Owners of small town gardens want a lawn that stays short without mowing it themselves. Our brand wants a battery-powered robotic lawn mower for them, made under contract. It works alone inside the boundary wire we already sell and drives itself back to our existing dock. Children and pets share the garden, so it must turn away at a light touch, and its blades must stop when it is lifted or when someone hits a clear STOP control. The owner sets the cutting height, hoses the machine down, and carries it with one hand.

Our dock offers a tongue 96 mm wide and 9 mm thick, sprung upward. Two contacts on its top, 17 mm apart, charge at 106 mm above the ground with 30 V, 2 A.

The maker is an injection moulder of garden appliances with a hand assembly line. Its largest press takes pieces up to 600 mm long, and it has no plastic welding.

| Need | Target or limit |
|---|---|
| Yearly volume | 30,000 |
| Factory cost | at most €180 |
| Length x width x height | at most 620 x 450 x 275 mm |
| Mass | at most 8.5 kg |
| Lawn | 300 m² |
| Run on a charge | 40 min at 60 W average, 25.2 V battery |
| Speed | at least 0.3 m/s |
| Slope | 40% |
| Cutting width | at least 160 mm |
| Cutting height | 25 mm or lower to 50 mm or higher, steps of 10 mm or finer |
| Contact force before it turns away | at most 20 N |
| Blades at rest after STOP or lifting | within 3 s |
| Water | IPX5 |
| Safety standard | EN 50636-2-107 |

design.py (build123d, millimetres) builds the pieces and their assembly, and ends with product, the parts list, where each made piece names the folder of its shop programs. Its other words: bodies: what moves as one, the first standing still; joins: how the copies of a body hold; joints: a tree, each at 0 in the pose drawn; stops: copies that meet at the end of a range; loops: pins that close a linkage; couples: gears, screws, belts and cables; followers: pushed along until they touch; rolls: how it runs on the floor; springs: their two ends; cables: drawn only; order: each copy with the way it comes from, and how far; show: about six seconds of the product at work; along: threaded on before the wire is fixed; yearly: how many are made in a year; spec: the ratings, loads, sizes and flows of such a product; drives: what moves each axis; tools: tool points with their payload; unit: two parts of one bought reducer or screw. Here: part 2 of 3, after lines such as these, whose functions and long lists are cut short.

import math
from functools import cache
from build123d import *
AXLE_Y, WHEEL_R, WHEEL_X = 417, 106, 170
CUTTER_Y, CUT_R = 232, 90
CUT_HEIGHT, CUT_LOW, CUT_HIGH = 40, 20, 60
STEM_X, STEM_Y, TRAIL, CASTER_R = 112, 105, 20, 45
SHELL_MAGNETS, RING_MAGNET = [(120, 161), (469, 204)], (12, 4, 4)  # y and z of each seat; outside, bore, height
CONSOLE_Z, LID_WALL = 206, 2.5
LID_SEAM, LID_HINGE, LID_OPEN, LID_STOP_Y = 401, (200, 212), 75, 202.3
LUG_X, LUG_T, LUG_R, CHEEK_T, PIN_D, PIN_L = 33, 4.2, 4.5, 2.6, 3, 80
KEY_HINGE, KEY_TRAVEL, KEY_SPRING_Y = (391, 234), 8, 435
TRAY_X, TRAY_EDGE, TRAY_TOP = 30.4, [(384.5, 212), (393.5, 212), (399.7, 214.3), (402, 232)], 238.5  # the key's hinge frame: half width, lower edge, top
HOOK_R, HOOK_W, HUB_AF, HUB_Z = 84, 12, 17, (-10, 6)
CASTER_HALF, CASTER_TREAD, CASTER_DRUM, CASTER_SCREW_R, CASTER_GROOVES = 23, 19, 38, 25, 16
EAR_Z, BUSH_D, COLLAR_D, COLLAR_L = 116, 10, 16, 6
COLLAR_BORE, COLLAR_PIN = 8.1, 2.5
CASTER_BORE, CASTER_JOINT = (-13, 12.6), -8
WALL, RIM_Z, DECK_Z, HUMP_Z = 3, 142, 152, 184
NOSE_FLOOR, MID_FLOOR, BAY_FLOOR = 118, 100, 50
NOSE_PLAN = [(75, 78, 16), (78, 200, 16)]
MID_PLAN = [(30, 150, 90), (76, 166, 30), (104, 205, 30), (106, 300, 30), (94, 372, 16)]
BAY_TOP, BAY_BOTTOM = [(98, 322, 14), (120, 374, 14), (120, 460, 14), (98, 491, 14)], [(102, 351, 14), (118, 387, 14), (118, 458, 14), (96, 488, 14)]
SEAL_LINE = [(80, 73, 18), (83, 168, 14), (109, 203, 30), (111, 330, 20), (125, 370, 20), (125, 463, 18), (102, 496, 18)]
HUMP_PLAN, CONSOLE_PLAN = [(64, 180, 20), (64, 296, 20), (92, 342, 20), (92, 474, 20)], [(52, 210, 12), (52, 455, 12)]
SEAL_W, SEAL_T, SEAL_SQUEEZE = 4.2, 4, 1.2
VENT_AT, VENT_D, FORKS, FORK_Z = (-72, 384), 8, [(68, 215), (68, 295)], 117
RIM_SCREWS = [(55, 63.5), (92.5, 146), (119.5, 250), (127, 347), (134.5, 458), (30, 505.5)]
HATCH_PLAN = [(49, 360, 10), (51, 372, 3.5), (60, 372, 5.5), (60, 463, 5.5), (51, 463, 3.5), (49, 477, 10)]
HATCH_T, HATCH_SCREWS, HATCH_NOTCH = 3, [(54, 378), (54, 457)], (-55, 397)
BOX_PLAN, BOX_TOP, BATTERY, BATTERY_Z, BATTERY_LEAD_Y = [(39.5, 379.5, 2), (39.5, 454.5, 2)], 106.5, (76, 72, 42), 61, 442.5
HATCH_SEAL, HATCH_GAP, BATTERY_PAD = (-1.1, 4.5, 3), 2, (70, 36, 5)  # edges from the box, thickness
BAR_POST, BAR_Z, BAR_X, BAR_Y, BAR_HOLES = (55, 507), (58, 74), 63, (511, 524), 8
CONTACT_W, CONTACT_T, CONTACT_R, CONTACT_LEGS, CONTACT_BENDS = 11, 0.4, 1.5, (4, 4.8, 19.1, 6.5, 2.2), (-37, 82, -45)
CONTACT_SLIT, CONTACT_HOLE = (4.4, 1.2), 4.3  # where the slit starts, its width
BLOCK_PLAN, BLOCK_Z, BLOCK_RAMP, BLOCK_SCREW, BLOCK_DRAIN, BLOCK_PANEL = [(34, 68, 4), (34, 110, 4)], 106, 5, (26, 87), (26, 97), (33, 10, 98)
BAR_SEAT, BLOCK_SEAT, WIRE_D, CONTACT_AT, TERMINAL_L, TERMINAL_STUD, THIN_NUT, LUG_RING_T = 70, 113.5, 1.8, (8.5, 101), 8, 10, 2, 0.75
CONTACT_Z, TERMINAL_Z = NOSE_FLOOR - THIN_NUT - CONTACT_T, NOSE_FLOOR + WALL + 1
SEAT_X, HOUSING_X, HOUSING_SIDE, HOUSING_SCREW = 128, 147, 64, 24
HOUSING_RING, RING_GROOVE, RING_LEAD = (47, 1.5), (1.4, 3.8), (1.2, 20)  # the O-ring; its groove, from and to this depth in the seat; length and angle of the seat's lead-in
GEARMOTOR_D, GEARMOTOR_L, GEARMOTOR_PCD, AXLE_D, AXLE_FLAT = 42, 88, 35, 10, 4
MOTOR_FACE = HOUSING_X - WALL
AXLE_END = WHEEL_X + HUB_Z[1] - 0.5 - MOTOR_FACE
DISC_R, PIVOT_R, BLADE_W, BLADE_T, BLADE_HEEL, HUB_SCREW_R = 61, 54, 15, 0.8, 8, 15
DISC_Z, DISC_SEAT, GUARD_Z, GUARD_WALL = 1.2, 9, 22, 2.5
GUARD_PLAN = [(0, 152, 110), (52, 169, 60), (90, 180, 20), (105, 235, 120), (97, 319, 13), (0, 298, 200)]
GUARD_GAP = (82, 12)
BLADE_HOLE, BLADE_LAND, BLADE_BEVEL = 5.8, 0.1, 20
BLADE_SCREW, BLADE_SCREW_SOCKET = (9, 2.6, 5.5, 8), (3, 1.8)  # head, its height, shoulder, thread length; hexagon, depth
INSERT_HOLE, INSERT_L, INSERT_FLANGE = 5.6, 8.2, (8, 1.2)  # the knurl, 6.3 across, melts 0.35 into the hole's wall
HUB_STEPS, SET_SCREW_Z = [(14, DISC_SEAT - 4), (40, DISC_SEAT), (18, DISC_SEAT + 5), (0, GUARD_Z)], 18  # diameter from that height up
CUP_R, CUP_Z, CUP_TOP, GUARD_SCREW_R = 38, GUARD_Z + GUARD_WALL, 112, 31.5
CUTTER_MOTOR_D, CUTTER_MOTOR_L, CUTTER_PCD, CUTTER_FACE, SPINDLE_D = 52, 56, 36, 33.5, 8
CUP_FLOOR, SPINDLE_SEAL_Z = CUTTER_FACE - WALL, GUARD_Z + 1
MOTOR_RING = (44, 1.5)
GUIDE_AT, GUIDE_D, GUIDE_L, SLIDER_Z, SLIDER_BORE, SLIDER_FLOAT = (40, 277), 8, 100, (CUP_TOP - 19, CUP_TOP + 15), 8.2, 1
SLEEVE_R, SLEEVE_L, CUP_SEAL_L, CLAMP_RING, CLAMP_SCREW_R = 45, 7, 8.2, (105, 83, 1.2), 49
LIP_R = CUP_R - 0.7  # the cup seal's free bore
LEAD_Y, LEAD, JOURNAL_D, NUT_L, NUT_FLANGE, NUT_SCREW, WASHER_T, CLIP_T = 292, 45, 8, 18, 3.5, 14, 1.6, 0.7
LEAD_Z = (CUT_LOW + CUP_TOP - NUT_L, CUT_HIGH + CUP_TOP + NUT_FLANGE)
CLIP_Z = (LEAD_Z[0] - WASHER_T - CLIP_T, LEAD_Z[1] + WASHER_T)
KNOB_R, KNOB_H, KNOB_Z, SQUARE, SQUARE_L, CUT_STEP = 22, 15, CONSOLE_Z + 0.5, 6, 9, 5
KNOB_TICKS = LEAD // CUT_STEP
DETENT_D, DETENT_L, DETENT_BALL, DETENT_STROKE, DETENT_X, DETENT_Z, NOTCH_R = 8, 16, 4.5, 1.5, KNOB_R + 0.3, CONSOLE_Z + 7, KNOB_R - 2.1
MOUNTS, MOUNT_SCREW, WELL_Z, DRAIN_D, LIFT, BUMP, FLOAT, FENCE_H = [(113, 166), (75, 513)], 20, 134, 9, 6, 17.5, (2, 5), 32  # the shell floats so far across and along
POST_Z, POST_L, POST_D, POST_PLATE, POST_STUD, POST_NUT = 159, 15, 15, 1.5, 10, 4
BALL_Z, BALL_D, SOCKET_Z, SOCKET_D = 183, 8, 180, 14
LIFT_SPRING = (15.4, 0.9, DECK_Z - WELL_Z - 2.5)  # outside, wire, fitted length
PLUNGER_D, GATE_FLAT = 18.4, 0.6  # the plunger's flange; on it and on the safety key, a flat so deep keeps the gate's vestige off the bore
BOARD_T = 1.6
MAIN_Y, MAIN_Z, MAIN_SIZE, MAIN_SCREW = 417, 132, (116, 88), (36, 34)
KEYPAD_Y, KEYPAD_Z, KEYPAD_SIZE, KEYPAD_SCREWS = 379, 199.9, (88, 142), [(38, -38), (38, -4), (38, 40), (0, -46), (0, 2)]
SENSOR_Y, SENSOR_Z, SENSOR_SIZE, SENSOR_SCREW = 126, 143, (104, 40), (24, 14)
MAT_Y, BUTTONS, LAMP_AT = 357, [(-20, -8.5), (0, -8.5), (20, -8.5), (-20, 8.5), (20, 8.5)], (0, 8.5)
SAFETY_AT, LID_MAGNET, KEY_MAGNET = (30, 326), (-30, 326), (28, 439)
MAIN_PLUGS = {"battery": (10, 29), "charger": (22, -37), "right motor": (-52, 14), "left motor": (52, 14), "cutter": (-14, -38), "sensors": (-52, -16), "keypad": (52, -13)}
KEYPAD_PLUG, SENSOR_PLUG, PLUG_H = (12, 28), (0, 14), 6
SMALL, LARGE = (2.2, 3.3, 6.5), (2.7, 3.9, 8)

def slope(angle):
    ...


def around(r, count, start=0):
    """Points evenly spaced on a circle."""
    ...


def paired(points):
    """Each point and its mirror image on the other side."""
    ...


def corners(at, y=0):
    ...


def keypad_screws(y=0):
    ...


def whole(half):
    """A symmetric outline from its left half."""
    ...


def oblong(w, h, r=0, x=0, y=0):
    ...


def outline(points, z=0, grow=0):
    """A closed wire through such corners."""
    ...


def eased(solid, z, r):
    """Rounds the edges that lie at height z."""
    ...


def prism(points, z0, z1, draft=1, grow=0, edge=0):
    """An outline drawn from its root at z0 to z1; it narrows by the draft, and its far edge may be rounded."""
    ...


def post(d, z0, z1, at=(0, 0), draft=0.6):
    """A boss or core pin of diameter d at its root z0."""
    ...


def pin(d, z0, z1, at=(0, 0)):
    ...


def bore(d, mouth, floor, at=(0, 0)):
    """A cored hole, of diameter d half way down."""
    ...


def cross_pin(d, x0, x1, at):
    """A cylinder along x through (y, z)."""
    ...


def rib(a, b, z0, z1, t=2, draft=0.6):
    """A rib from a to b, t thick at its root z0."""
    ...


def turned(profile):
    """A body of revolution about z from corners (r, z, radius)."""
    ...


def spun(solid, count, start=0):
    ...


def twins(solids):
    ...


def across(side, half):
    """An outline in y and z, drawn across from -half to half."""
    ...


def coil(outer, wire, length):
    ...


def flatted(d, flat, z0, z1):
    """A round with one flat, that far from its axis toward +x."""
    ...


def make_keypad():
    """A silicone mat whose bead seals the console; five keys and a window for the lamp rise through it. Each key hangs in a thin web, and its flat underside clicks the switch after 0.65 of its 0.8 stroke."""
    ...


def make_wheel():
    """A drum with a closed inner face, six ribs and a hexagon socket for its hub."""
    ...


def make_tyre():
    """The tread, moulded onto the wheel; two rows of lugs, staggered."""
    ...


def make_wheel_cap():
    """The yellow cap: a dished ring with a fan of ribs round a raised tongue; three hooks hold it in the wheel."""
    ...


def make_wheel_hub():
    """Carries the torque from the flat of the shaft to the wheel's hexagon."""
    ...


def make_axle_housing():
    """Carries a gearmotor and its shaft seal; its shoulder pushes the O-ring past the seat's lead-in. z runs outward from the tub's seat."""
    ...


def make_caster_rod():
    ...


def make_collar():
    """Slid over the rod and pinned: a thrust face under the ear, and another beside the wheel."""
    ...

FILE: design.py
def make_caster_hub():
    """The rod's side of the caster wheel, with the drum under the tyre and a reamed bore for two bushes."""
    low, lip, (seat, end) = -CASTER_HALF, -CASTER_TREAD, CASTER_BORE
    with BuildPart() as hub:
        add(turned([(0, seat), (10, seat), (10.4, low, 1), (CASTER_DRUM + 3, low, 3.5), (CASTER_DRUM + 3.1, lip), (CASTER_DRUM, lip), (CASTER_DRUM - 0.42, CASTER_TREAD), (CASTER_DRUM - 2.3, CASTER_TREAD),
                    (CASTER_DRUM - 2.8, low + 2.5, 1), (12.9, low + 2.5), (12.5, seat + 2.5), (7.7, seat + 2.5), (7.4, end), (0, end)]))
        add([post(SMALL[2] + 0.5, low + 2, CASTER_JOINT, at, 1) for at in around(CASTER_SCREW_R, 3)])
        add(spun(rib((6, 0), (CASTER_DRUM - 1.5, 0), low + 2, 10, 1.9) - post(23, low, seat + 1), 3, 60))
        add([pin(BUSH_D, seat, end), *(bore(SMALL[0], CASTER_JOINT, low + 3, at) for at in around(CASTER_SCREW_R, 3))], mode=Mode.SUBTRACT)
    return hub.part


def make_caster_tyre():
    """A crowned ring with grooves across it, stretched over the drum."""
    edge = CASTER_R - 2.5
    crown = Wire([Edge.make_three_point_arc((edge, -CASTER_TREAD), (CASTER_R, 0), (edge, CASTER_TREAD)),
                  *Wire.make_polygon([(edge, CASTER_TREAD), (CASTER_DRUM - 0.8, CASTER_TREAD), (CASTER_DRUM - 0.38, -CASTER_TREAD), (edge, -CASTER_TREAD)], False).edges()])
    groove = [(edge + 1, -0.4), (CASTER_R + 2, -1.6), (CASTER_R + 2, 1.6), (edge + 1, 0.4)]
    with BuildPart() as tyre:
        add(Solid.revolve(Plane.XZ * Face(crown), 360, Axis.Z))
        add(spun(prism(groove, 0, CASTER_TREAD, -0.8) + prism(groove, 0, -CASTER_TREAD, -0.8), CASTER_GROOVES, 180 / CASTER_GROOVES), mode=Mode.SUBTRACT)
    return tyre.part


def make_caster_cover():
    """Closes the wheel over the axle cap, and holds the tyre on."""
    lip, top, screws = CASTER_TREAD, CASTER_HALF, around(CASTER_SCREW_R, 3)
    with BuildPart() as cover:
        add(turned([(0, top - 2.4), (CASTER_DRUM - 4.9, top - 2.4), (CASTER_DRUM - 4.7, lip - 2.5), (CASTER_DRUM - 2.8, lip - 2.5), (CASTER_DRUM - 2.7, lip), (CASTER_DRUM + 3.1, lip), (CASTER_DRUM + 3, top, 3.5), (0, top)]))
        add([post(11.2, top - 2, CASTER_JOINT, at, 1) for at in screws])
        add([*(post(7, top, CASTER_JOINT + 2.5, at, 0.8) for at in screws), *(pin(SMALL[1], CASTER_JOINT, 0, at) for at in screws), pin(22, top - 0.4, top) - pin(19.6, top - 0.4, top)], mode=Mode.SUBTRACT)
    return cover.part


# ---- Chassis

def basins(depth):
    """The nose, the middle and the motor bay of the tub, depth inside their outside."""
    top = RIM_Z + 0.01 * depth
    bay = Solid.make_loft([outline(whole(BAY_TOP), top, -depth), outline(whole(BAY_BOTTOM), BAY_FLOOR + depth, -depth)], True)
    return [prism(whole(NOSE_PLAN), top, NOSE_FLOOR + depth, 2, -depth, 10 - depth), prism(whole(MID_PLAN), top, MID_FLOOR + depth, 2, -depth, 10 - depth), eased(bay, BAY_FLOOR + depth, 9 - depth)]


def ring(points, inner, outer, z0, z1, draft=1):
    """A wall along an outline, between two distances from it."""
    return prism(points, z0, z1, draft, outer) - prism(points, z0, z1, -draft, inner)


def axle_seat():
    """The frame, ring and screw bosses that the left axle housing stands on, and what is cored out of them; z runs outward."""
    half, screws, root = HOUSING_SIDE / 2, corners((HOUSING_SCREW, HOUSING_SCREW)), 116.5 - SEAT_X
    frame = [(half, -half, 6), (half, half + 2), (-half, half + 2), (-half, -half, 6)]
    solid = [ring(frame, -2.4, 0, 0, root, -0.6), post(54.5, 0, root, draft=-0.6), *(post(7.4, 6, root, at, -0.6) for at in screws)]
    deep, (lead, angle) = RING_GROOVE[1], RING_LEAD
    hollow = [turned([(0, -16), (23.6, -16), (23.72, -deep), (24.7, -deep), (24.75, -lead), (24.75 + lead * slope(angle), 0), (0, 0)]), *(bore(LARGE[0], 6, -6.5, at) for at in screws)]
    place = Plane((SEAT_X, AXLE_Y, WHEEL_R), x_dir=(0, 1, 0), z_dir=(1, 0, 0))
    return [place * s for s in solid], [place * s for s in hollow]


def make_tub():
    """The lower chassis: three basins under a flange with a seal groove, two ribbed caster ears, the axle seats, the battery box, the boards' bosses and four forks for the cables."""
    line, hatch, box, flange = whole(SEAL_LINE), whole(HATCH_PLAN), whole(BOX_PLAN), RIM_Z - WALL
    stem, groove, floor, recess = (STEM_X, STEM_Y), SEAL_W / 2 + 0.2, MID_FLOOR + WALL, BAY_FLOOR + HATCH_T + HATCH_GAP
    (seat, seat_holes), clamp = axle_seat(), [(x, CUTTER_Y + y) for x, y in around(CLAMP_SCREW_R, 6)]
    ear = [prism([(70, 71), (100, 79, 20), (STEM_X + 27, STEM_Y - 5, 6), (STEM_X + 21, STEM_Y + 10, 10), (78, 180)], RIM_Z, flange), post(17, flange, EAR_Z, stem),
           *(rib(stem, (68, y), flange, NOSE_FLOOR + 7, 2.2) for y in (88, 106, 124, 146)), rib(stem, (STEM_X + 13, STEM_Y), flange, flange - 7, 2.2)]
    lugs = [s for at in paired(RIM_SCREWS) for s in (post(LARGE[2] + 5, RIM_Z, flange, at), post(LARGE[2], flange, RIM_Z - 15, at))]
    gussets = [rib(at, (at[0] * 0.8, at[1] + dy), flange, RIM_Z - 12, 2) for at, dy in zip(RIM_SCREWS, (20, 0, 0, 6, 0, -20))]
    bar_post = [post(14, RIM_Z, BAR_Z[1] + 11, BAR_POST), post(10, BAR_Z[1] + 11, BAR_Z[1], BAR_POST), rib(BAR_POST, (BAR_POST[0], 486), flange, BAR_Z[1] + 2, 2.8)]
    inside = [post(2 * SLEEVE_R + 5, floor - 1, floor + SLEEVE_L, (0, CUTTER_Y), 1), *(post(SMALL[2] + 0.5, floor - 1, floor + SLEEVE_L, at) for at in clamp), post(13, floor - 1, CLIP_Z[0] - 1, (0, LEAD_Y)),
              *(prism(oblong(13, 2.4, 0, *at), floor - 1, FORK_Z + 6) - prism(oblong(4.4, 6, 0, *at), FORK_Z + 6, FORK_Z - 2.2) for at in paired(FORKS)),
              *(post(14, floor - 1, CUT_LOW + SLIDER_Z[0] - 1, at) for at in paired([GUIDE_AT])), *(post(LARGE[2], NOSE_FLOOR + 2, NOSE_FLOOR + 12, at) for at in paired([BLOCK_SCREW])),
              prism(hatch, BAY_FLOOR + 2, recess + WALL, 1, WALL), prism(box, recess, BOX_TOP + WALL, 1, WALL), *(post(LARGE[2], recess, recess + 13, at) for at in paired(HATCH_SCREWS)),
              *(post(SMALL[2] + 0.5, BOX_TOP + 1, MAIN_Z, at) for at in corners(MAIN_SCREW, MAIN_Y)), *(post(SMALL[2] + 0.5, NOSE_FLOOR + 2, SENSOR_Z, at) for at in corners(SENSOR_SCREW, SENSOR_Y))]
    with BuildPart() as tub:
        add(basins(0))
        add([prism(line, RIM_Z, flange, 1, groove + 2), ring(line, groove, groove + 2, RIM_Z, RIM_Z + 4, 2), ring(line, -groove - 2, -groove, RIM_Z, RIM_Z + 4, 2)])
        add([*twins([*ear, *seat, *bar_post, *gussets, post(LARGE[2] + 0.2, NOSE_FLOOR + WALL, NOSE_FLOOR, BLOCK_SCREW)]), *lugs])
        add(basins(WALL), mode=Mode.SUBTRACT)
        add(inside)
        # From below: the hatch's recess with four standoffs, and the battery box
        add([prism(hatch, BAY_FLOOR, recess, 1, 0.4) - [post(7, recess, BAY_FLOOR + HATCH_T, at) for at in paired(HATCH_SCREWS)], prism(box, recess, BOX_TOP, 1)], mode=Mode.SUBTRACT)
        add([*(bore(LARGE[0], BAY_FLOOR + HATCH_T, recess + 11, at) for at in paired(HATCH_SCREWS)), *(bore(LARGE[0], NOSE_FLOOR, NOSE_FLOOR + 10, at) for at in paired([BLOCK_SCREW]))], mode=Mode.SUBTRACT)
        # The cup's opening and its seal's seat, the seats of the guide rods and the lead screw, and the ways of the cables
        add([pin(2 * CUP_R + 5, MID_FLOOR, floor, (0, CUTTER_Y)), post(2 * SLEEVE_R, floor, floor + SLEEVE_L, (0, CUTTER_Y), -0.6), bore(JOURNAL_D + 0.25, CLIP_Z[0], floor, (0, LEAD_Y)),
             *(bore(SMALL[0], floor + SLEEVE_L, MID_FLOOR + 1.2, at) for at in clamp), *(pin(GUIDE_D - 0.04, floor, MID_FLOOR + 14, at) for at in paired([GUIDE_AT])),
             *(pin(4.2, NOSE_FLOOR, NOSE_FLOOR + WALL, at) for at in paired([CONTACT_AT])), prism(oblong(38, 21, 6, MAIN_PLUGS["battery"][0], BATTERY_LEAD_Y), BOX_TOP, BOX_TOP + WALL)], mode=Mode.SUBTRACT)
        add(twins([*seat_holes, pin(BUSH_D, EAR_Z, EAR_Z + 9.2, stem), bore(9, RIM_Z - 9.2, EAR_Z + 9.2, stem), pin(BUSH_D, RIM_Z - 9.2, RIM_Z, stem), pin(5, flange, RIM_Z, (STEM_X + 18, STEM_Y - 1)), post(9.2, RIM_Z, BAR_Z[1] + 14, BAR_POST), bore(LARGE[0], BAR_Z[1], BAR_Z[1] + 14, BAR_POST)]), mode=Mode.SUBTRACT)
        add([*(bore(LARGE[0], RIM_Z, RIM_Z - 13, at) for at in paired(RIM_SCREWS)), *(post(SMALL[0] + 0.15, SENSOR_Z, NOSE_FLOOR + WALL, at, 0.55) for at in corners(SENSOR_SCREW, SENSOR_Y)),
             *(s for at in corners(MAIN_SCREW, MAIN_Y) for s in (bore(SMALL[0], MAIN_Z, MAIN_Z - 10, at), bore(3.6, BOX_TOP, MAIN_Z - 12, at)))], mode=Mode.SUBTRACT)
    return tub.part


def hinge_lugs():
    """The deck's left lugs: the lid's hangs forward, so that its front wall swings under it and stops there; the STOP key's stands upright."""
    (y, z), r = LID_HINGE, LUG_R - 0.5
    lid = [(y + 12, HUMP_Z - 1), (y + 11.6, CONSOLE_Z - 1), (y + 3, z + r, 3), (y - r, z + r, r - 0.5), (y - r, z - r + 1, 2), (LID_STOP_Y + 0.1, z - 8), (LID_STOP_Y - 0.1, HUMP_Z - 1)]
    y, z = KEY_HINGE
    key = [(y + LUG_R, CONSOLE_Z - 1), (y + r, z + r, r - 0.5), (y - r, z + r, r - 0.5), (y - LUG_R, CONSOLE_Z - 1)]
    return [across(side, 50) & prism(oblong(LUG_T + (at[1] - side[0][1]) * 2 * slope(0.55), 30, 0, LUG_X, at[0]), side[0][1], at[1] + 6, 0.55) for side, at in ((lid, LID_HINGE), (key, KEY_HINGE))]


def key_stop():
    """The STOP key's spring holds its hinge frame against this rib."""
    (y, z), (y1, z1) = TRAY_EDGE[2:]
    face = [(y + (at - z) * (y1 - y) / (z1 - z), at) for at in (z + 5, CONSOLE_Z - 1)]
    return across([*face, (y + 6, CONSOLE_Z - 1), (y + 4, z + 5)], 50) & prism(oblong(2.8, 30, 0, TRAY_X - 1.6, y), CONSOLE_Z - 1, z + 6, 0.55)


def detent_boss():
    side = [(LEAD_Y - 6.4, CONSOLE_Z), (LEAD_Y + 6.4, CONSOLE_Z), (LEAD_Y + 6.2, DETENT_Z + 6.3, 5.9), (LEAD_Y - 6.2, DETENT_Z + 6.3, 5.9)]
    return across(side, 50) & prism(oblong(11, 20, 0, DETENT_X + 6, LEAD_Y), CONSOLE_Z, DETENT_Z + 7)


def detent_hole(d=DETENT_D):
    return cross_pin(d, KNOB_R, KNOB_R + DETENT_L, (LEAD_Y, DETENT_Z))


def make_deck():
    """The upper chassis: a plate whose rim presses the seal, a hump over cutter and board, the console, and four ears with drained wells for the shell mounts."""
    line, under, ceiling, socket = whole(SEAL_LINE), DECK_Z - WALL, CONSOLE_Z - WALL, CUT_HIGH + SLIDER_Z[1] + 1
    mounts, cap_screws = paired(MOUNTS), paired([(x + dx, y) for x, y in MOUNTS for dx in (-MOUNT_SCREW, MOUNT_SCREW)])
    boards, bearing = keypad_screws(KEYPAD_Y), CLIP_Z[1] + CLIP_T + 0.6
    x, y = MOUNTS[0]
    ears = [prism([(80, y - 22), (x + 27, y - 13, 11), (x + 27, y + 13, 11), (x - 8, y + 38), (80, y + 38)], under, DECK_Z), *(rib((x + dx, y + dy), (x + dx / 2, y + dy / 2), under, under - 5, 2.4) for dx, dy in ((-16, -15), (-13, 9.5)))]
    x, y = MOUNTS[1]
    ears += [prism([(x - 26.5, 486), (x + 22, 486), (x + 27, y + 12, 11.5), (x - 26.5, y + 12, 11)], under, DECK_Z), *(rib((x + dx, 498), (x + dx, y), under, under - 2.5, 2) for dx in (-MOUNT_SCREW, MOUNT_SCREW))]
    with BuildPart() as deck:
        add([prism(line, under, DECK_Z, 1, 1.3, 1), ring(line, -1.3, 1.3, under, RIM_Z + SEAL_T - SEAL_SQUEEZE)])
        add([prism(whole(HUMP_PLAN), under, HUMP_Z, 3, 0, 8), prism(whole(CONSOLE_PLAN), HUMP_Z - 1, CONSOLE_Z, 2, 0, 2), *twins(ears)])
        add([s for at in paired(RIM_SCREWS) for s in (post(LARGE[2] + 11, under, DECK_Z, at), post(LARGE[2] + 0.5, under, RIM_Z, at))])
        add([prism(whole(HUMP_PLAN), under, HUMP_Z - WALL, 3, -WALL, 5), prism(whole(CONSOLE_PLAN), HUMP_Z - WALL, ceiling, 2, -WALL)], mode=Mode.SUBTRACT)
        # Hanging inside: wells, bosses, the sockets of the guide rods, the lead screw's bearing
        add([*(post(24.4, under, WELL_Z - 2.5, at) for at in mounts), *(post(SMALL[2], under, RIM_Z + 0.5, at) for at in cap_screws), *(post(SMALL[2] + 0.5, ceiling + 1, KEYPAD_Z + BOARD_T, at) for at in boards),
             *(post(13.5, ceiling + 1, socket, at) for at in paired([GUIDE_AT])), post(15, ceiling + 1, bearing, (0, LEAD_Y))])
        # On top: hinge lugs, the STOP key's ribs and spigot, the safety key's socket, the detent's boss, and bosses over the keypad's screws
        add([*twins([*hinge_lugs(), key_stop()]), post(18.5, CONSOLE_Z - 1, CONSOLE_Z + 4, SAFETY_AT), post(7.4, CONSOLE_Z, CONSOLE_Z + 2.5, (0, KEY_SPRING_Y), 2),
             detent_boss(), *(post(SMALL[2], CONSOLE_Z, CONSOLE_Z + 5, at, 2) for at in boards)])
        add([*(post(19.3, DECK_Z, WELL_Z, at, 0.55) for at in mounts), *(bore(SMALL[0], DECK_Z, DECK_Z - 7.8, at) for at in cap_screws), *(bore(LARGE[1], RIM_Z, DECK_Z, at) for at in paired(RIM_SCREWS)),
             *(bore(SMALL[0], KEYPAD_Z + BOARD_T, ceiling + 7, at) for at in boards), *(post(GUIDE_D + 0.05, ceiling + 0.5, socket, at, -0.6) for at in paired([GUIDE_AT])),
             post(JOURNAL_D + 0.2, CONSOLE_Z - 2, LEAD_Z[1], (0, LEAD_Y), -0.6), pin(10.4, CONSOLE_Z - 2, CONSOLE_Z, (0, LEAD_Y)), pin(14, CONSOLE_Z, CONSOLE_Z + 4, SAFETY_AT), pin(VENT_D, HUMP_Z - WALL, HUMP_Z, VENT_AT),
             *(pin(12.4, ceiling, CONSOLE_Z, (x, MAT_Y + y)) for x, y in [*BUTTONS, LAMP_AT]), *(cross_pin(PIN_D - 0.08, -40, 40, at) for at in (LID_HINGE, KEY_HINGE)),
             *(Pos(0, LEAD_Y) * tick for tick in spun(prism(oblong(5, 1, 0, KNOB_R + 4), CONSOLE_Z, CONSOLE_Z - 0.4, 5), KNOB_TICKS, 180))], mode=Mode.SUBTRACT)
        # The wells' drains, the detent's thread and the hollow under it, and lead-ins for the guide rods and the lead screw
        add([*(pin(DRAIN_D, WELL_Z - 2.5, WELL_Z, at) for at in mounts), detent_hole(), prism(oblong(6.6, 8.4, 1, DETENT_X + 6, LEAD_Y), ceiling, CONSOLE_Z + 0.3),
             *(post(GUIDE_D + 3, z, z + 2.5, at, 35) for at, z in [*((at, socket) for at in paired([GUIDE_AT])), ((0, LEAD_Y), bearing)])], mode=Mode.SUBTRACT)
    return deck.part


def make_rim_seal():
    """Closed-cell foam in the tub's groove."""
    with BuildPart() as seal:
        add(ring(whole(SEAL_LINE), -SEAL_W / 2, SEAL_W / 2, 0, SEAL_T, 0))
    return seal.part


def make_hatch():
    """The battery's hatch: a plate with a broad ear on each side, a scallop at each screw, a notch to pry it by, and ribs that carry the battery."""
    plan, screws, middle = whole(HATCH_PLAN), paired(HATCH_SCREWS), (BOX_PLAN[0][1] + BOX_PLAN[1][1]) / 2
    with BuildPart() as hatch:
        add(prism(plan, HATCH_T, 0, 2, 0, 0.6))
        add([ring(whole(BOX_PLAN), -3, -0.6, HATCH_T, BATTERY_Z - BAY_FLOOR), *(rib((-37.6, middle + y), (37.6, middle + y), HATCH_T, BATTERY_Z - BAY_FLOOR, 1.8) for y in (-18, 0, 18))])
        add([*(pin(LARGE[1], 0, HATCH_T, at) for at in screws), *(prism(oblong(16, 10, 4.9, x + math.copysign(3, x), y), 0, 1, 5) for x, y in screws), prism(oblong(3, 6.5, 1.2, *HATCH_NOTCH), 0, HATCH_T, 2)], mode=Mode.SUBTRACT)
    return hatch.part


def make_hatch_seal():
    """A frame of closed-cell foam, stretched over the hatch's rib."""
    with BuildPart() as seal:
        add(ring(whole(BOX_PLAN), *HATCH_SEAL[:2], 0, HATCH_SEAL[2], 0))
    return seal.part


def make_battery_pad():
    """Foam over the battery, short of its lead."""
    with BuildPart() as pad:
        with BuildSketch():
            RectangleRounded(*BATTERY_PAD[:2], 3)
        extrude(amount=BATTERY_PAD[2])
    return pad.part


def make_rear_bar():
    """The grip under the tail: a channel with a row of holes, on two arms."""
    low, high = BAR_Z
    bar = oblong(2 * BAR_X, BAR_Y[1] - BAR_Y[0], 3, 0, sum(BAR_Y) / 2)
    with BuildPart() as grip:
        add(prism(bar, low + WALL, low, 1, 0, 1.5))
        add(ring(bar, -2.5, 0, low + WALL, high))
        add(twins([rib((BAR_X - 1.6, 491), (BAR_X - 1.6, BAR_Y[0] + 2), low + WALL, z, 2.8) for z in (low, high)] + [post(12, low + WALL, z, BAR_POST) for z in (low, high)]))
        add([pin(5, low, low + WALL, ((k - (BAR_HOLES - 1) / 2) * 15.4, sum(BAR_Y) / 2)) for k in range(BAR_HOLES)], mode=Mode.SUBTRACT)
        add(twins([bore(LARGE[1], high, BAR_SEAT, BAR_POST), post(7.4, low, BAR_SEAT, BAR_POST)]), mode=Mode.SUBTRACT)
    return grip.part


def make_charge_block():
    """Covers the two contacts under the nose. The ramp at its front takes a tongue that comes in high down to them."""
    plan, floor, front = whole(BLOCK_PLAN), BLOCK_Z + 2.5, BLOCK_PLAN[0][1]
    ramp = lambda depth: across([(front + depth - 10, BLOCK_Z + BLOCK_RAMP + 10), (front + depth + BLOCK_RAMP + 10, BLOCK_Z - 10), (front - 20, BLOCK_Z - 10)], 50)
    with BuildPart() as block:
        add(prism(plan, NOSE_FLOOR, BLOCK_Z, 1, 0, 2) - ramp(0))
        add(prism(plan, NOSE_FLOOR, floor, 1, -2.5) - ramp(3.4), mode=Mode.SUBTRACT)
        add(ring(plan, -2.5, 0, NOSE_FLOOR, RIM_Z - 5) & prism(oblong(80, 20, 0, 0, 66), NOSE_FLOOR, RIM_Z, 1))
        add([post(LARGE[2] + 4, BLOCK_Z + 1, NOSE_FLOOR, at, 1) for at in paired([BLOCK_SCREW])])
        add([*(prism(oblong(CONTACT_W + 2.5, 13, 1.5, x, 83), BLOCK_Z, floor, 3) for x, _ in paired([CONTACT_AT])), *(prism(oblong(4, 4, 0.5, *at), BLOCK_Z, floor, 3) for at in paired([BLOCK_DRAIN])),
             prism(oblong(*BLOCK_PANEL[:2], 1, 0, BLOCK_PANEL[2]), BLOCK_Z, BLOCK_Z + 0.6, 10), *(s for at in paired([BLOCK_SCREW]) for s in (bore(LARGE[1], NOSE_FLOOR, BLOCK_SEAT, at), post(7.4, BLOCK_Z, BLOCK_SEAT, at)))], mode=Mode.SUBTRACT)
        add(rib((0, 75), (0, 105), floor, CONTACT_Z + 1.5, 2))
    return block.part


def contact_path():
    """The middle of the contact's strip, as corners in x and z; the terminal's stud stands at x = 0."""
    points, angle = [Vector(-CONTACT_LEGS[0], CONTACT_T / 2), Vector(CONTACT_LEGS[1], CONTACT_T / 2)], 0
    for leg, bend in zip(CONTACT_LEGS[2:], CONTACT_BENDS):
        angle += math.radians(bend)
        points.append(points[-1] + Vector(math.cos(angle), math.sin(angle)) * leg)
    return points

def make_contact():
    """A bronze leaf between two nuts, slit into two fingers. Their tips press on the block's floor until the dock's tongue lifts them."""
    with BuildPart() as leaf:
        with BuildSketch(Plane.XZ):
            with BuildLine():
                FilletPolyline(*contact_path(), radius=CONTACT_R + CONTACT_T / 2)
            trace(line_width=CONTACT_T)
        extrude(amount=CONTACT_W / 2, both=True)
        add([pin(CONTACT_HOLE, -1, 1), prism(oblong(40, CONTACT_SLIT[1], 0.55, CONTACT_SLIT[0] + 20), -20, 5, 0)], mode=Mode.SUBTRACT)
    return leaf.part


# ---- Cutter: z counts from the underside of the blades

def make_blade():
    """A razor blade, bevelled along both edges; its pivot is the origin."""
    length, land, bevel = CUT_R - PIVOT_R + BLADE_HEEL, BLADE_LAND, (BLADE_T - BLADE_LAND) / slope(BLADE_BEVEL)
    with BuildPart() as blade:
        with BuildSketch(Plane.YZ.offset(-BLADE_HEEL)):
            Polygon((-BLADE_W / 2, 0), (BLADE_W / 2, 0), (BLADE_W / 2, land), (BLADE_W / 2 - bevel, BLADE_T), (bevel - BLADE_W / 2, BLADE_T), (-BLADE_W / 2, land), align=None)
        extrude(amount=length)
        Hole(BLADE_HOLE / 2)
    return blade.part


def blade_screw_profile(shank):
    head, high, shoulder, thread = BLADE_SCREW
    tip = -DISC_Z - thread
    return [(0, tip), (shank / 2 - 0.3, tip), (shank / 2, tip + 0.5), (shank / 2, -DISC_Z), (shoulder / 2, -DISC_Z), (shoulder / 2, 0), (head / 2, 0), (head / 2, 0.8), (2.8, high), (0, high)]


def make_blade_screw():
    """A shouldered M4 screw: the shoulder is drawn tight against the insert, and the blade swings on it."""
    high, (across_flats, deep) = BLADE_SCREW[1], BLADE_SCREW_SOCKET
    with BuildPart() as screw:
        add(turned(blade_screw_profile(4)))
        add(prism(around(across_flats / math.sqrt(3), 6), high, high - deep, 0), mode=Mode.SUBTRACT)
    return screw.part


def make_disc():
    """Carries four blades on inserts that are melted in from above, so that their flanges keep them from coming out below. Its middle is raised, so that a blade swings clear under the hub's screws."""
    low, seat, pivots = DISC_Z, DISC_SEAT - WALL, around(PIVOT_R, 4)
    with BuildPart() as disc:
        add(turned([(7.05, seat), (28, seat, 4), (40, low, 4), (DISC_R, low, 1), (DISC_R + 0.1, low + 2.8), (DISC_R, low + 5.5), (DISC_R - 2, low + 5.5), (DISC_R - 2.1, low + 2.8), (40.6, low + 2.8, 2), (28.6, DISC_SEAT, 6), (7.05, DISC_SEAT)]))
        add([post(12, low + 2, low + INSERT_L - INSERT_FLANGE[1], at) for at in pivots])
        add(spun(rib((30, 0), (PIVOT_R - 4, 0), low + 6, low + 6.6, 1.8) + rib((30, 0), (PIVOT_R - 4, 0), low + 6, low + 1, 1.8, -0.6) - turned([(0, 0), (40.3, 0), (40.3, low + 1.4), (28.3, seat + 1.5), (0, seat + 1.5)]), 4))
        add([*(pin(INSERT_HOLE, low, low + INSERT_L, at) for at in pivots), *(pin(4.5, seat, DISC_SEAT, at) for at in around(HUB_SCREW_R, 4))], mode=Mode.SUBTRACT)
    return disc.part


def make_cutter_hub():
    (spigot, low), (flange, seat), (boss, neck), (_, top) = HUB_STEPS
    with BuildPart() as hub:
        add(turned([(SPINDLE_D / 2, low), (spigot / 2 - 0.5, low), (spigot / 2, low + 0.5), (spigot / 2, seat), (flange / 2, seat), (flange / 2, neck - 0.5), (flange / 2 - 0.5, neck),
                    (boss / 2, neck), (boss / 2, top - 0.5), (boss / 2 - 0.5, top), (SPINDLE_D / 2 + 0.4, top), (SPINDLE_D / 2, top - 0.4)]))
        with PolarLocations(HUB_SCREW_R, 4):
            Hole(2)
        add(cross_pin(4, 0, boss, (0, SET_SCREW_Z)), mode=Mode.SUBTRACT)
    return hub.part


def guard_tray(depth):
    return prism(whole([(x, y - CUTTER_Y, r) for x, y, r in GUARD_PLAN]), -depth, CUP_Z - depth, 12, -0.8 * depth, 7 - depth)


def guard_gap(rise=0):
    """Front and rear stand open over the blades."""
    return Plane.XZ * prism(whole([(GUARD_GAP[0] + 12, -10), (GUARD_GAP[0], GUARD_GAP[1] + rise, 8)]), -150, 150, 0)


def make_guard():
    with BuildPart() as guard:
        add(guard_tray(0))
        add([guard_tray(GUARD_WALL), guard_gap()], mode=Mode.SUBTRACT)
        add([pin(48, GUARD_Z - 1, CUP_Z), *(pin(LARGE[1], GUARD_Z - 1, CUP_Z, at) for at in around(GUARD_SCREW_R, 4, 45))], mode=Mode.SUBTRACT)
    return guard.part


def make_motor_cup():
    """Carries the cutter motor, its shaft seal and the guard; the seal's boss reaches down round the hub, against winding grass.
    The arm hangs on the lead screw's nut. Its left slider guides it; the right one is a slot, which only keeps it from turning."""
    (x, y), nut, arm, (low, high) = (GUIDE_AT[0], GUIDE_AT[1] - CUTTER_Y), LEAD_Y - CUTTER_Y, CUP_TOP - WALL, SLIDER_Z
    screws, groove, bosses, seal = paired([(NUT_SCREW, nut)]), sum(MOTOR_RING), around(GUARD_SCREW_R, 4, 45), SPINDLE_SEAL_Z
    slot = lambda w: oblong(w + 2 * SLIDER_FLOAT, w, w / 2 - 0.5, -x, y)
    with BuildPart() as cup:
        add([post(2 * CUP_R, CUP_Z, CUP_TOP, draft=-0.52), prism(whole([(30, 0), (x + 14, y + 4, 8), (NUT_SCREW + 6, nut + 15, 12)]), arm, CUP_TOP)])
        add([*(s for z in SLIDER_Z for s in (post(14, arm, z, (x, y)), prism(slot(14), arm, z, 0.6))), *(post(SMALL[2] + 0.5, arm, CUP_TOP - 12, at) for at in screws)])
        add(twins([rib((x, y), (x / 2, y / 2), arm, low + 2, 2.2), rib((NUT_SCREW + 1, nut), (NUT_SCREW + 1, 30), arm, CUP_TOP - 11, 2.2)]))
        add([post(2 * CUP_R - 5.4, CUTTER_FACE, CUP_TOP, draft=-0.52), post(2 * CUP_R - 5.2, CUP_Z, CUP_FLOOR)], mode=Mode.SUBTRACT)
        add([post(27, CUP_FLOOR + 1, GUARD_Z - 1.5), *(post(9, CUP_FLOOR + 1, z, at) for at in bosses for z in (CUP_Z, CUP_Z + 14))])
        add(turned([(0, GUARD_Z - 1.5), (11.4, GUARD_Z - 1.5), (10.95, seal), (10.87, seal + 7), (7, seal + 7), (7, CUTTER_FACE - 2.1), (11.05, CUTTER_FACE - 2.1), (11.05, CUTTER_FACE), (0, CUTTER_FACE)]), mode=Mode.SUBTRACT)
        add([*(pin(4.5, CUP_FLOOR, CUTTER_FACE, at) for at in around(CUTTER_PCD / 2, 4)), *(bore(LARGE[0], CUP_Z, CUP_Z + 12, at) for at in bosses)], mode=Mode.SUBTRACT)
        add(pin(groove + 2.1, CUTTER_FACE - 1.2, CUTTER_FACE) - pin(groove - 2.1, CUTTER_FACE - 1.2, CUTTER_FACE), mode=Mode.SUBTRACT)
        add([pin(SLIDER_BORE, low, high, (x, y)), *(prism(slot(SLIDER_BORE), arm, z, -0.55) for z in SLIDER_Z), pin(18.6, arm, CUP_TOP, (0, nut)), *(bore(SMALL[0], CUP_TOP, CUP_TOP - 10.5, at) for at in screws)], mode=Mode.SUBTRACT)
    return cup.part


def make_cup_seal():
    """A ring that the clamp ring squeezes in the tub's sleeve; its lip, greased with silicone, is stretched over the motor cup and follows the slider's play."""
    with BuildPart() as seal:
        add(turned([(SLEEVE_R - 3, 0), (SLEEVE_R + 0.03, 0), (SLEEVE_R + 0.03 + CUP_SEAL_L * slope(0.6), CUP_SEAL_L), (SLEEVE_R - 2.8, CUP_SEAL_L), (SLEEVE_R - 3.5, SLEEVE_L - 0.1), (LIP_R, 2.2), (LIP_R, 1), (LIP_R + 1.25, 1), (SLEEVE_R - 3.2, 4.4)]))
    return seal.part


def make_clamp_ring():
    outer, inner, thickness = CLAMP_RING
    with BuildPart() as clamp:
        with BuildSketch():
            Circle(outer / 2)
            Circle(inner / 2, mode=Mode.SUBTRACT)
            with PolarLocations(CLAMP_SCREW_R, 6):
                Circle(SMALL[1] / 2, mode=Mode.SUBTRACT)
        extrude(amount=thickness)
    return clamp.part


# ---- Shell mount

def make_plunger():
    """Rises in its well when the shell is lifted. The rubber post screws into its top, while a 6 mm key holds its hexagon through the well's drain."""
    step, top = DECK_Z - WELL_Z - LIFT, POST_Z - WELL_Z
    with BuildPart() as plunger:
        add(turned([(0, 0), (PLUNGER_D / 2, 0), (PLUNGER_D / 2, 2.5), (6.62, 2.5), (6.45, step), (5.55, step), (5.4, top - 0.5), (4.9, top), (0, top)]))
        add([prism(around(6.4 / math.sqrt(3), 6), 0, top - POST_STUD - 1, 0.6), pin(4, top - POST_STUD - 1, top)], mode=Mode.SUBTRACT)
        add(prism(oblong(2, PLUNGER_D, 0, PLUNGER_D / 2 - GATE_FLAT + 1), 0, 2.5, 0), mode=Mode.SUBTRACT)
    return plunger.part


def make_lift_spring():
    return coil(*LIFT_SPRING)


def make_mount_cap():
    """Guides a plunger and stops it. Its fence stops the shell's socket before the post is overbent, and before a wheel arch meets its tyre."""
    r = SOCKET_D / 2 + 2
    room = oblong(2 * (r + FLOAT[0]), 40, r, 0, r + FLOAT[1] - 20)
    fence = prism(room, 0, FENCE_H, 0.55, 2.7) - prism(room, FENCE_H, 2.5, 0.55)
    with BuildPart() as cap:
        add([prism(oblong(2 * MOUNT_SCREW + 10, 24, 9), 0, 2.5, 2), fence & prism(oblong(40, 25, 0, 0, 6.5), 0, FENCE_H)])
        add([post(16, 2.5, 6), turned([(8, 0), (8.1, -1.5), (9.2, -1.5), (9.5, 0)])])
        add([pin(11.4, 0, 6), *(pin(SMALL[1], 0, 2.5, at) for at in paired([(MOUNT_SCREW, 0)]))], mode=Mode.SUBTRACT)
    return cap.part


def make_socket():
    """A rubber cup with two barbs, pressed into the shell; it snaps over a ball stud, and pulls off by hand."""
    r = SOCKET_D / 2
    barbs = [corner for z in (1.5, 5) for corner in ((r + 0.1, z), (r + 0.4, z + 0.2), (r + 0.1, z + 2.5))]
    with BuildPart() as socket:
        add(turned([(0, -1.5), (9, -1.5), (9, 0), (r + 0.15, 0), *barbs, (r - 1, 9.3), (0, 9.3)]))
        with Locations((0, 0, BALL_Z - SOCKET_Z)):
            Sphere(BALL_D / 2 + 0.03, mode=Mode.SUBTRACT)
        add(turned([(0, -1.5), (5.5, -1.5), (3.1, 0.4), (3.1, 2), (0, 2)]), mode=Mode.SUBTRACT)
    return socket.part


# ---- Boards

def bare_board(size, screws):
    with BuildPart() as board:
        with BuildSketch():
            RectangleRounded(*size, 3)
            with Locations(*screws):
                Circle(1.6, mode=Mode.SUBTRACT)
        extrude(amount=BOARD_T)
    return board.part


def make_main_board():
    return bare_board(MAIN_SIZE, corners(MAIN_SCREW))


def make_keypad_board():
    return bare_board(KEYPAD_SIZE, keypad_screws())


def make_sensor_board():
    return bare_board(SENSOR_SIZE, corners(SENSOR_SCREW))


# ---- Bought parts

def make_gearmotor():
    """Its face lies on z = 0, with four M4 holes round the pilot; its lead plugs into the far end."""
    r = GEARMOTOR_D / 2
    with BuildPart() as case:
        add(turned([(0, -GEARMOTOR_L), (r - 2, -GEARMOTOR_L), (r - 0.5, 1.5 - GEARMOTOR_L), (r - 0.5, -46), (r, -45.5), (r, -0.5), (r - 0.5, 0), (9, 0), (9, 2), (AXLE_D / 2 + 0.02, 2), (AXLE_D / 2 + 0.02, -20), (0, -20)]))
        add([*(pin(4, 0, -9, at) for at in around(GEARMOTOR_PCD / 2, 4)), prism(oblong(22, 6, 0.5), -GEARMOTOR_L, 2 - GEARMOTOR_L, 0)], mode=Mode.SUBTRACT)
    return case.part


def make_axle():
    """The gearmotor's output shaft, with a flat and an M5 hole."""
    flat = WHEEL_X + HUB_Z[0] - MOTOR_FACE
    with BuildPart() as shaft:
        add([pin(AXLE_D, -19.9, flat), flatted(AXLE_D, AXLE_FLAT, flat, AXLE_END)])
        add(pin(5, AXLE_END, AXLE_END - 12), mode=Mode.SUBTRACT)
    return shaft.part


def make_cutter_motor():
    r = CUTTER_MOTOR_D / 2
    with BuildPart() as case:
        add(turned([(SPINDLE_D / 2 + 0.02, -2), (11, -2), (11, 0), (r - 0.5, 0), (r, 0.5), (r, CUTTER_MOTOR_L - 3, 2), (12, CUTTER_MOTOR_L - 3), (11, CUTTER_MOTOR_L), (0, CUTTER_MOTOR_L), (0, 45), (SPINDLE_D / 2 + 0.02, 45)]))
        add([pin(4, 0, 7, at) for at in around(CUTTER_PCD / 2, 4)], mode=Mode.SUBTRACT)
    return case.part


def make_spindle():
    """The cutter motor's shaft. Its flat stops short of the end, so the set screw holds the hub both ways."""
    low, high = SET_SCREW_Z - 2.3, SET_SCREW_Z + 2.3
    with BuildPart() as shaft:
        add([pin(SPINDLE_D, HUB_STEPS[0][1], low), flatted(SPINDLE_D, SPINDLE_D / 2 - 0.5, low, high), pin(SPINDLE_D, high, CUTTER_FACE + 44.9)])
    return shaft.part


def make_lead_screw():
    """12 x 45, a steep helix of many starts, with machined ends: two journals with a groove in each, and a square with an M3 hole for the knob."""
    top = KNOB_Z + SQUARE_L
    with BuildPart() as screw:
        add([pin(JOURNAL_D, MID_FLOOR + WALL, KNOB_Z), pin(12, *LEAD_Z), pin(JOURNAL_D, KNOB_Z, top) & prism(oblong(SQUARE, SQUARE), KNOB_Z, top, 0)])
        add([pin(3, top, top - 7), *(make_ring(JOURNAL_D + 1, 6, z - 0.025, z + CLIP_T + 0.025) for z in CLIP_Z)], mode=Mode.SUBTRACT)
    return screw.part


def make_lead_nut():
    with BuildPart() as nut:
        add([pin(18, -NUT_L, 0), prism(oblong(2 * NUT_SCREW + 9, 20, 6), 0, NUT_FLANGE, 0)])
        add([pin(12.1, -NUT_L, NUT_FLANGE), *(pin(SMALL[1], 0, NUT_FLANGE, at) for at in paired([(NUT_SCREW, 0)]))], mode=Mode.SUBTRACT)
    return nut.part


def make_battery():
    """Seven 18650 cells and their protection board in a sleeve. Its own keyed socket stands on top: the pack is drawn out on its lead, and unplugged in the open."""
    y, top = BATTERY_LEAD_Y - AXLE_Y, BATTERY[2]
    with BuildPart() as pack:
        Box(*BATTERY, align=(Align.CENTER, Align.CENTER, Align.MIN))
        fillet(pack.edges().filter_by(Axis.Y), 8)
        add(prism(oblong(15, 10, 1, 0, y), top, top + PLUG_H, 0))
        add([prism(oblong(12.5, 7, 0, 0, y), top + 1, top + PLUG_H, 0), prism(oblong(4, 3, 0, 0, y + 4), top + 1, top + PLUG_H, 0)], mode=Mode.SUBTRACT)
    return pack.part


def make_screw(d, length, head, high, drive="cross"):
    """A pan, button or cap head on z = 0; a screw with a cross recess has a point and forms its own thread."""
    point = 0.8 * d * (drive == "cross")
    with BuildPart() as screw:
        add(turned([(0, -length), (0.1 * d if point else 0.4 * d, -length), (d / 2, (point or 0.12 * d) - length), (d / 2, 0), (head / 2, 0), (head / 2, high, 0.3 if drive == "cap" else 0.6 * high), (0, high)]))
        add(spun(prism(oblong(0.55 * head, 0.2 * d), high, 0.4 * high, 0), 4)[:2] if point else prism(around(0.42 * d, 6), high, 0.4 * high, 0), mode=Mode.SUBTRACT)
    return screw.part


def make_ring(outer, bore, z0, z1):
    """A washer, or the steel of a bonded seal."""
    with BuildPart() as part:
        add(pin(outer, z0, z1) - pin(bore, z0, z1))
    return part.part


def make_insert():
    """Drawn as melted in, at the root of its knurl. Its lower end, on z = 0, bears the blade screw's shoulder, and is bored clear of the thread's run-out."""
    flange, high = INSERT_FLANGE
    with BuildPart() as insert:
        add([pin(INSERT_HOLE + 0.08, 0, INSERT_L - high), pin(flange, INSERT_L - high, INSERT_L)])
        add([pin(4.2, 0, high), pin(4, high, INSERT_L)], mode=Mode.SUBTRACT)
    return insert.part


def make_post_foot():
    """A rubber post is a buffer of 2.4 N/mm sideways at the ball: a plate with a stud, the rubber, and a plate with a tapped bush."""
    with BuildPart() as foot:
        add([pin(POST_D - 0.6, 0, POST_PLATE), turned([(0, -POST_STUD), (1.5, -POST_STUD), (2, 0.5 - POST_STUD), (2, 0), (0, 0)])])
    return foot.part


def make_post_rubber():
    with BuildPart() as rubber:
        add(pin(POST_D, POST_PLATE, POST_L - POST_PLATE) - pin(6.3, POST_L - POST_NUT - 1.02, POST_L))
    return rubber.part


def make_post_head():
    with BuildPart() as head:
        add([pin(POST_D - 0.6, POST_L - POST_PLATE, POST_L), pin(6.24, POST_L - POST_NUT - 1, POST_L)])
        add(pin(4, POST_L - POST_NUT, POST_L), mode=Mode.SUBTRACT)
    return head.part


def hexagon(across_flats, z0, z1):
    return prism(around(across_flats / math.sqrt(3), 6), z0, z1, 0)


def make_ball_stud():
    """Its hexagon stands on z = 0."""
    ball = BALL_Z - POST_Z - POST_L
    with BuildPart() as stud:
        add([hexagon(7, 0, 2), turned([(0, -3.5), (1.6, -3.5), (2, -3.1), (2, 0), (2.5, 2), (2, ball), (0, ball)])])
        with Locations((0, 0, ball)):
            Sphere(BALL_D / 2)
    return stud.part


def make_terminal_post():
    """Takes the charging current through the tub's floor. Its tapped hole is blind, and its shoulder, on z = 0, stands on a bonded seal."""
    with BuildPart() as standoff:
        add([hexagon(7, 0, TERMINAL_L), turned([(0, -TERMINAL_STUD), (1.6, -TERMINAL_STUD), (2, 0.4 - TERMINAL_STUD), (2, 0), (0, 0)])])
        add(pin(4, 1.5, TERMINAL_L), mode=Mode.SUBTRACT)
    return standoff.part


def make_thin_nut():
    with BuildPart() as nut:
        add(hexagon(7, 0, THIN_NUT) - pin(4, 0, THIN_NUT))
    return nut.part


def make_ring_terminal():
    """Its crimped barrel points along +x."""
    with BuildPart() as terminal:
        add([pin(8, 0, LUG_RING_T), prism(oblong(7, 2.8, 0, 3.5), 0, LUG_RING_T, 0), cross_pin(3.3, 6.2, 11, (0, 1.65))])
        add([pin(4.3, 0, LUG_RING_T), cross_pin(WIRE_D, 7, 11, (0, 1.65))], mode=Mode.SUBTRACT)
    return terminal.part


def make_spring_pin():
    """Along x, about its middle."""
    with BuildPart() as roll:
        add(cross_pin(COLLAR_PIN, -COLLAR_D / 2, COLLAR_D / 2, (0, 0)))
        chamfer(roll.edges().filter_by(GeomType.CIRCLE), 0.25)
        add([cross_pin(COLLAR_PIN - 1, -COLLAR_D, COLLAR_D, (0, 0)), prism(oblong(2 * COLLAR_D, 0.3), 0, COLLAR_PIN, 0)], mode=Mode.SUBTRACT)
    return roll.part


def make_detent_body():
    """Its nose lies on z = 0; the spring inside is not drawn."""
    r = DETENT_D / 2
    with BuildPart() as body:
        add(turned([(0, -DETENT_L), (r - 0.6, -DETENT_L), (r, 0.6 - DETENT_L), (r, -0.6), (r - 0.6, 0), (2.22, 0), (2.22, -0.27), (2.3, -0.27), (2.3, -10), (0, -10)]))
        add(prism(oblong(2 * DETENT_D, 1.2), -DETENT_L, 1.5 - DETENT_L, 0), mode=Mode.SUBTRACT)
    return body.part


def make_detent_ball():
    with BuildPart() as ball:
        with Locations((0, 0, DETENT_STROKE - DETENT_BALL / 2)):
            Sphere(DETENT_BALL / 2)
    return ball.part


def make_seal_lip():
    """The rubber of an M4 bonded seal; it stands proud of its steel ring on both sides."""
    with BuildPart() as lip:
        add(turned([(2.25, 0.3), (2.36, -0.15), (2.47, -0.15), (2.69, 0), (2.69, 1), (2.47, 1.15), (2.36, 1.15), (2.25, 0.7)]))
    return lip.part


def make_round(d, z0, z1, edge):
    """A dowel pin or a disc magnet."""
    with BuildPart() as part:
        add(pin(d, z0, z1))
        chamfer(part.edges().filter_by(GeomType.CIRCLE), edge)
    return part.part


def make_set_screw():
    with BuildPart() as screw:
        add(turned([(0, -5), (1.55, -5), (2, -4.5), (2, 0), (0, 0)]))
        add(prism(around(2 / math.sqrt(3), 6), 0, -2, 0), mode=Mode.SUBTRACT)
    return screw.part


def make_o_ring(bore, cord):
    with BuildPart() as seal:
        Torus((bore + cord) / 2, cord / 2)
    return seal.part


def make_bush():
    """8 x 10 x 10; the flange's underside lies on z = 0."""
    with BuildPart() as bush:
        add(turned([(4.02, -9), (4.5, -9), (5, -8.2), (5, 0), (7.5, 0), (7.5, 1), (4.3, 1), (4.02, 0.7)]))
    return bush.part


def make_axle_cap():
    """A domed cap whose toothed washer bites the rod."""
    with BuildPart() as cap:
        add(turned([(7.2, 0), (8, 0), (8, 6.3, 5.5), (0, 6.3), (0, 5.9), (7.6, 5.9, 5.1), (7.6, 0.5), (3.955, 1.5), (3.955, 1.1)]))
    return cap.part


def make_shaft_seal(shaft):
    """22 across and 7 wide; the air side lies on z = 0."""
    r = shaft / 2
    with BuildPart() as seal:
        add(turned([(10.6, 0), (11, 0.7), (11, 6.3), (10.6, 7), (9.5, 7), (9.3, 2), (r + 2.1, 2), (r + 2.1, 6.6), (r + 1.6, 6.6), (r, 5), (r + 1.4, 2), (r + 1.5, 0)]))
    return seal.part


def make_vent():
    """A soft, barbed plug with a membrane: the sealed chassis breathes through it. Its flange lies on z = 0."""
    r = VENT_D / 2
    with BuildPart() as vent:
        add(turned([(r - 1.5, -WALL - 2), (r - 0.4, -WALL - 2), (r + 0.7, -WALL), (r + 0.25, -WALL), (r + 0.25, 0), (r + 2, 0), (r + 2, 2.5, 1.5), (0, 2.5), (0, 1.2), (r - 1.5, 1.2)]))
    return vent.part


def make_e_clip():
    """For a groove of 6; open toward +x."""
    with BuildPart() as clip:
        add(pin(12, 0, CLIP_T) - [pin(6, 0, CLIP_T), prism(oblong(8, 5.2, 0, 4), 0, CLIP_T, 0)])
    return clip.part


# ---- Where the copies stand. Of a pair, the right one comes first.

SIDES, FROM_BELOW, CUTTER = (-1, 1), Rot(180, 0, 0), Pos(0, CUTTER_Y, CUT_HEIGHT)
DETENT, TERMINALS, MOTOR_SCREWS = Pos(DETENT_X, LEAD_Y, DETENT_Z) * Rot(0, -90, 0), paired([CONTACT_AT]), around(CUTTER_PCD / 2, 4)
POSTS, PIVOTS = paired(MOUNTS), [CUTTER * Rot(0, 0, 90 * k) * Pos(PIVOT_R, 0) for k in range(4)]


def on_axle(x, spots=((0, 0),)):
    """Places on both wheel axles, x from the centre plane, with z outward."""
    return [Plane((side * x, AXLE_Y, WHEEL_R), x_dir=(0, -1, 0), z_dir=(side, 0, 0)).location * Pos(*at) for side in SIDES for at in spots]


def on_caster(x, spots=((0, 0),)):
    """Places on both caster axles, x from the middle of the wheel."""
    return [Plane((side * STEM_X + x, STEM_Y + TRAIL, CASTER_R), x_dir=(0, 1, 0), z_dir=(1, 0, 0)).location * Pos(*at) for side in SIDES for at in spots]


def on_stem(z):
    return [Pos(side * STEM_X, STEM_Y, z) for side in SIDES]


def placed(spots, z):
    return [Pos(*at, z) for at in spots]


def bonded_seals():
    """Under the screws of the gearmotors and of the cutter motor, and under the terminal posts."""
    return [*on_axle(HOUSING_X, around(GEARMOTOR_PCD / 2, 4)), *(CUTTER * at for at in placed(MOTOR_SCREWS, CUP_FLOOR - 1)), *placed(TERMINALS, TERMINAL_Z - 1)]


if __name__ == "__main__":
    knob_screw, stop_washer, stop_clip, seal_ring, seal_lip = make_screw(3, 8, 5.7, 1.65, "button"), make_ring(16, 8.4, 0, WASHER_T), make_e_clip(), make_ring(7, 5.4, 0, 1), make_seal_lip()
    long_screw, short_screw, small_screw = make_screw(3.5, 22, 6.6, 2.9), make_screw(3.5, 13, 6.6, 2.9), make_screw(2.9, 9.5, 5.5, 2.4)
    motor_screw, button_screw, wheel_screw = make_screw(4, 10, 7, 4, "cap"), make_screw(4, 8, 7.6, 2.2, "button"), make_screw(5, 12, 9.5, 2.75, "button")
    terminal_screw, cutter_screw, terminal_post, ring_terminal, thin_nut = make_screw(4, 6, 7.6, 2.2, "button"), make_screw(4, 10, 7.6, 2.2, "button"), make_terminal_post(), make_ring_terminal(), make_thin_nut()
    magnet, hinge_pin, guide_rod, set_screw = make_round(8, 0, 3, 0.2), make_round(PIN_D, 0, PIN_L, 0.3), make_round(GUIDE_D, 0, GUIDE_L, 0.8), make_set_screw()
    washer, insert, housing_ring, screw_ring = make_ring(15, 5.3, 0, 1), make_insert(), make_o_ring(*HOUSING_RING), make_o_ring(7.5, 1.5)
    wheel, tyre, wheel_cap, wheel_hub, housing = make_wheel(), make_tyre(), make_wheel_cap(), make_wheel_hub(), make_axle_housing()
    gearmotor, axle, shaft_seal, contact, blade, blade_screw = make_gearmotor(), make_axle(), make_shaft_seal(AXLE_D), make_contact(), make_blade(), make_blade_screw()
    rod, collar, spring_pin, bush, axle_cap = make_caster_rod(), make_collar(), make_spring_pin(), make_bush(), make_axle_cap()
    caster_hub, caster_tyre, caster_cover = make_caster_hub(), make_caster_tyre(), make_caster_cover()
    plunger, lift_spring, mount_cap, stud, socket = make_plunger(), make_lift_spring(), make_mount_cap(), make_ball_stud(), make_socket()
    post_foot, post_rubber, post_head, shell_magnet = make_post_foot(), make_post_rubber(), make_post_head(), make_ring(*RING_MAGNET[:2], -RING_MAGNET[2], 0)
    assembly = Compound(children=[
        Location() * make_tub(),  # Tub-1
        Location() * make_deck(),  # Deck-1
        Pos(*VENT_AT, HUMP_Z) * make_vent(),  # Vent-1
        Pos(0, 0, RIM_Z) * make_rim_seal(),  # Rim seal-1
        *[at * long_screw for at in placed(paired(RIM_SCREWS), DECK_Z)],  # Rim screw
        Pos(0, 0, BAY_FLOOR) * make_hatch(),  # Hatch-1
        Pos(0, 0, BAY_FLOOR + HATCH_T) * make_hatch_seal(),  # Hatch seal-1
        *[at * FROM_BELOW * short_screw for at in placed(paired(HATCH_SCREWS), BAY_FLOOR + 1)],  # Hatch screw
        Pos(0, AXLE_Y, BATTERY_Z) * make_battery(),  # Battery-1
        Pos(0, AXLE_Y, BATTERY_Z + BATTERY[2]) * make_battery_pad(),  # Battery pad-1
        Location() * make_rear_bar(),  # Rear bar-1
        *[at * FROM_BELOW * short_screw for at in placed(paired([BAR_POST]), BAR_SEAT)],  # Bar screw
        Location() * make_charge_block(),  # Charging block-1
        *[at * FROM_BELOW * short_screw for at in placed(paired([BLOCK_SCREW]), BLOCK_SEAT)],  # Block screw
        *[at * Rot(0, 0, -90) * contact for at in placed(TERMINALS, CONTACT_Z)],  # Contact
        *[at * thin_nut for z in (NOSE_FLOOR, CONTACT_Z) for at in placed(TERMINALS, z - THIN_NUT)],  # Contact nut
        *[at * terminal_post for at in placed(TERMINALS, TERMINAL_Z)],  # Terminal post
        *[at * Rot(0, 0, 90) * ring_terminal for at in placed(TERMINALS, TERMINAL_Z + TERMINAL_L)],  # Ring terminal
        *[at * terminal_screw for at in placed(TERMINALS, TERMINAL_Z + TERMINAL_L + LUG_RING_T)],  # Terminal screw
        Pos(0, MAIN_Y, MAIN_Z) * make_main_board(),  # Main board-1
        *[at * small_screw for at in placed(corners(MAIN_SCREW, MAIN_Y), MAIN_Z + BOARD_T)],  # Main board screw
        Pos(0, KEYPAD_Y, KEYPAD_Z) * make_keypad_board(),  # Keypad board-1
        Pos(0, MAT_Y, KEYPAD_Z + BOARD_T) * make_keypad(),  # Keypad-1
        *[at * FROM_BELOW * small_screw for at in placed(keypad_screws(KEYPAD_Y), KEYPAD_Z)],  # Keypad screw
        Pos(0, SENSOR_Y, SENSOR_Z) * make_sensor_board(),  # Sensor board-1
        *[at * small_screw for at in placed(corners(SENSOR_SCREW, SENSOR_Y), SENSOR_Z + BOARD_T)],  # Sensor board screw

        *[at * housing for at in on_axle(SEAT_X)],  # Axle housing
        *[at * housing_ring for at in on_axle(SEAT_X - sum(RING_GROOVE) / 2)],  # Housing O-ring
        *[at * long_screw for at in on_axle(HOUSING_X, corners((HOUSING_SCREW, HOUSING_SCREW)))],  # Housing screw
        *[at * gearmotor for at in on_axle(MOTOR_FACE)],  # Gearmotor
        *[at * axle for at in on_axle(MOTOR_FACE)],  # Gearmotor shaft
        *[at * seal_ring for at in bonded_seals()],  # Bonded seal ring
        *[at * seal_lip for at in bonded_seals()],  # Bonded seal lip
        *[at * motor_screw for at in on_axle(HOUSING_X + 1, around(GEARMOTOR_PCD / 2, 4))],  # Gearmotor screw
        *[at * FROM_BELOW * shaft_seal for at in on_axle(HOUSING_X + 7)],  # Shaft seal
        *[at * wheel_hub for at in on_axle(WHEEL_X + HUB_Z[0])],  # Wheel hub
        *[at * wheel for at in on_axle(WHEEL_X)],  # Wheel
        *[at * tyre for at in on_axle(WHEEL_X)],  # Tyre
        *[at * washer for at in on_axle(WHEEL_X + HUB_Z[1] + WALL)],  # Wheel washer
        *[at * wheel_screw for at in on_axle(WHEEL_X + HUB_Z[1] + WALL + 1)],  # Wheel screw
        *[at * wheel_cap for at in on_axle(WHEEL_X)],  # Wheel cap

        *[at * bush for at in on_stem(RIM_Z)],  # Upper bush
        *[at * FROM_BELOW * bush for at in on_stem(EAR_Z)],  # Lower bush
        *[at * rod for at in on_stem(0)],  # Caster rod
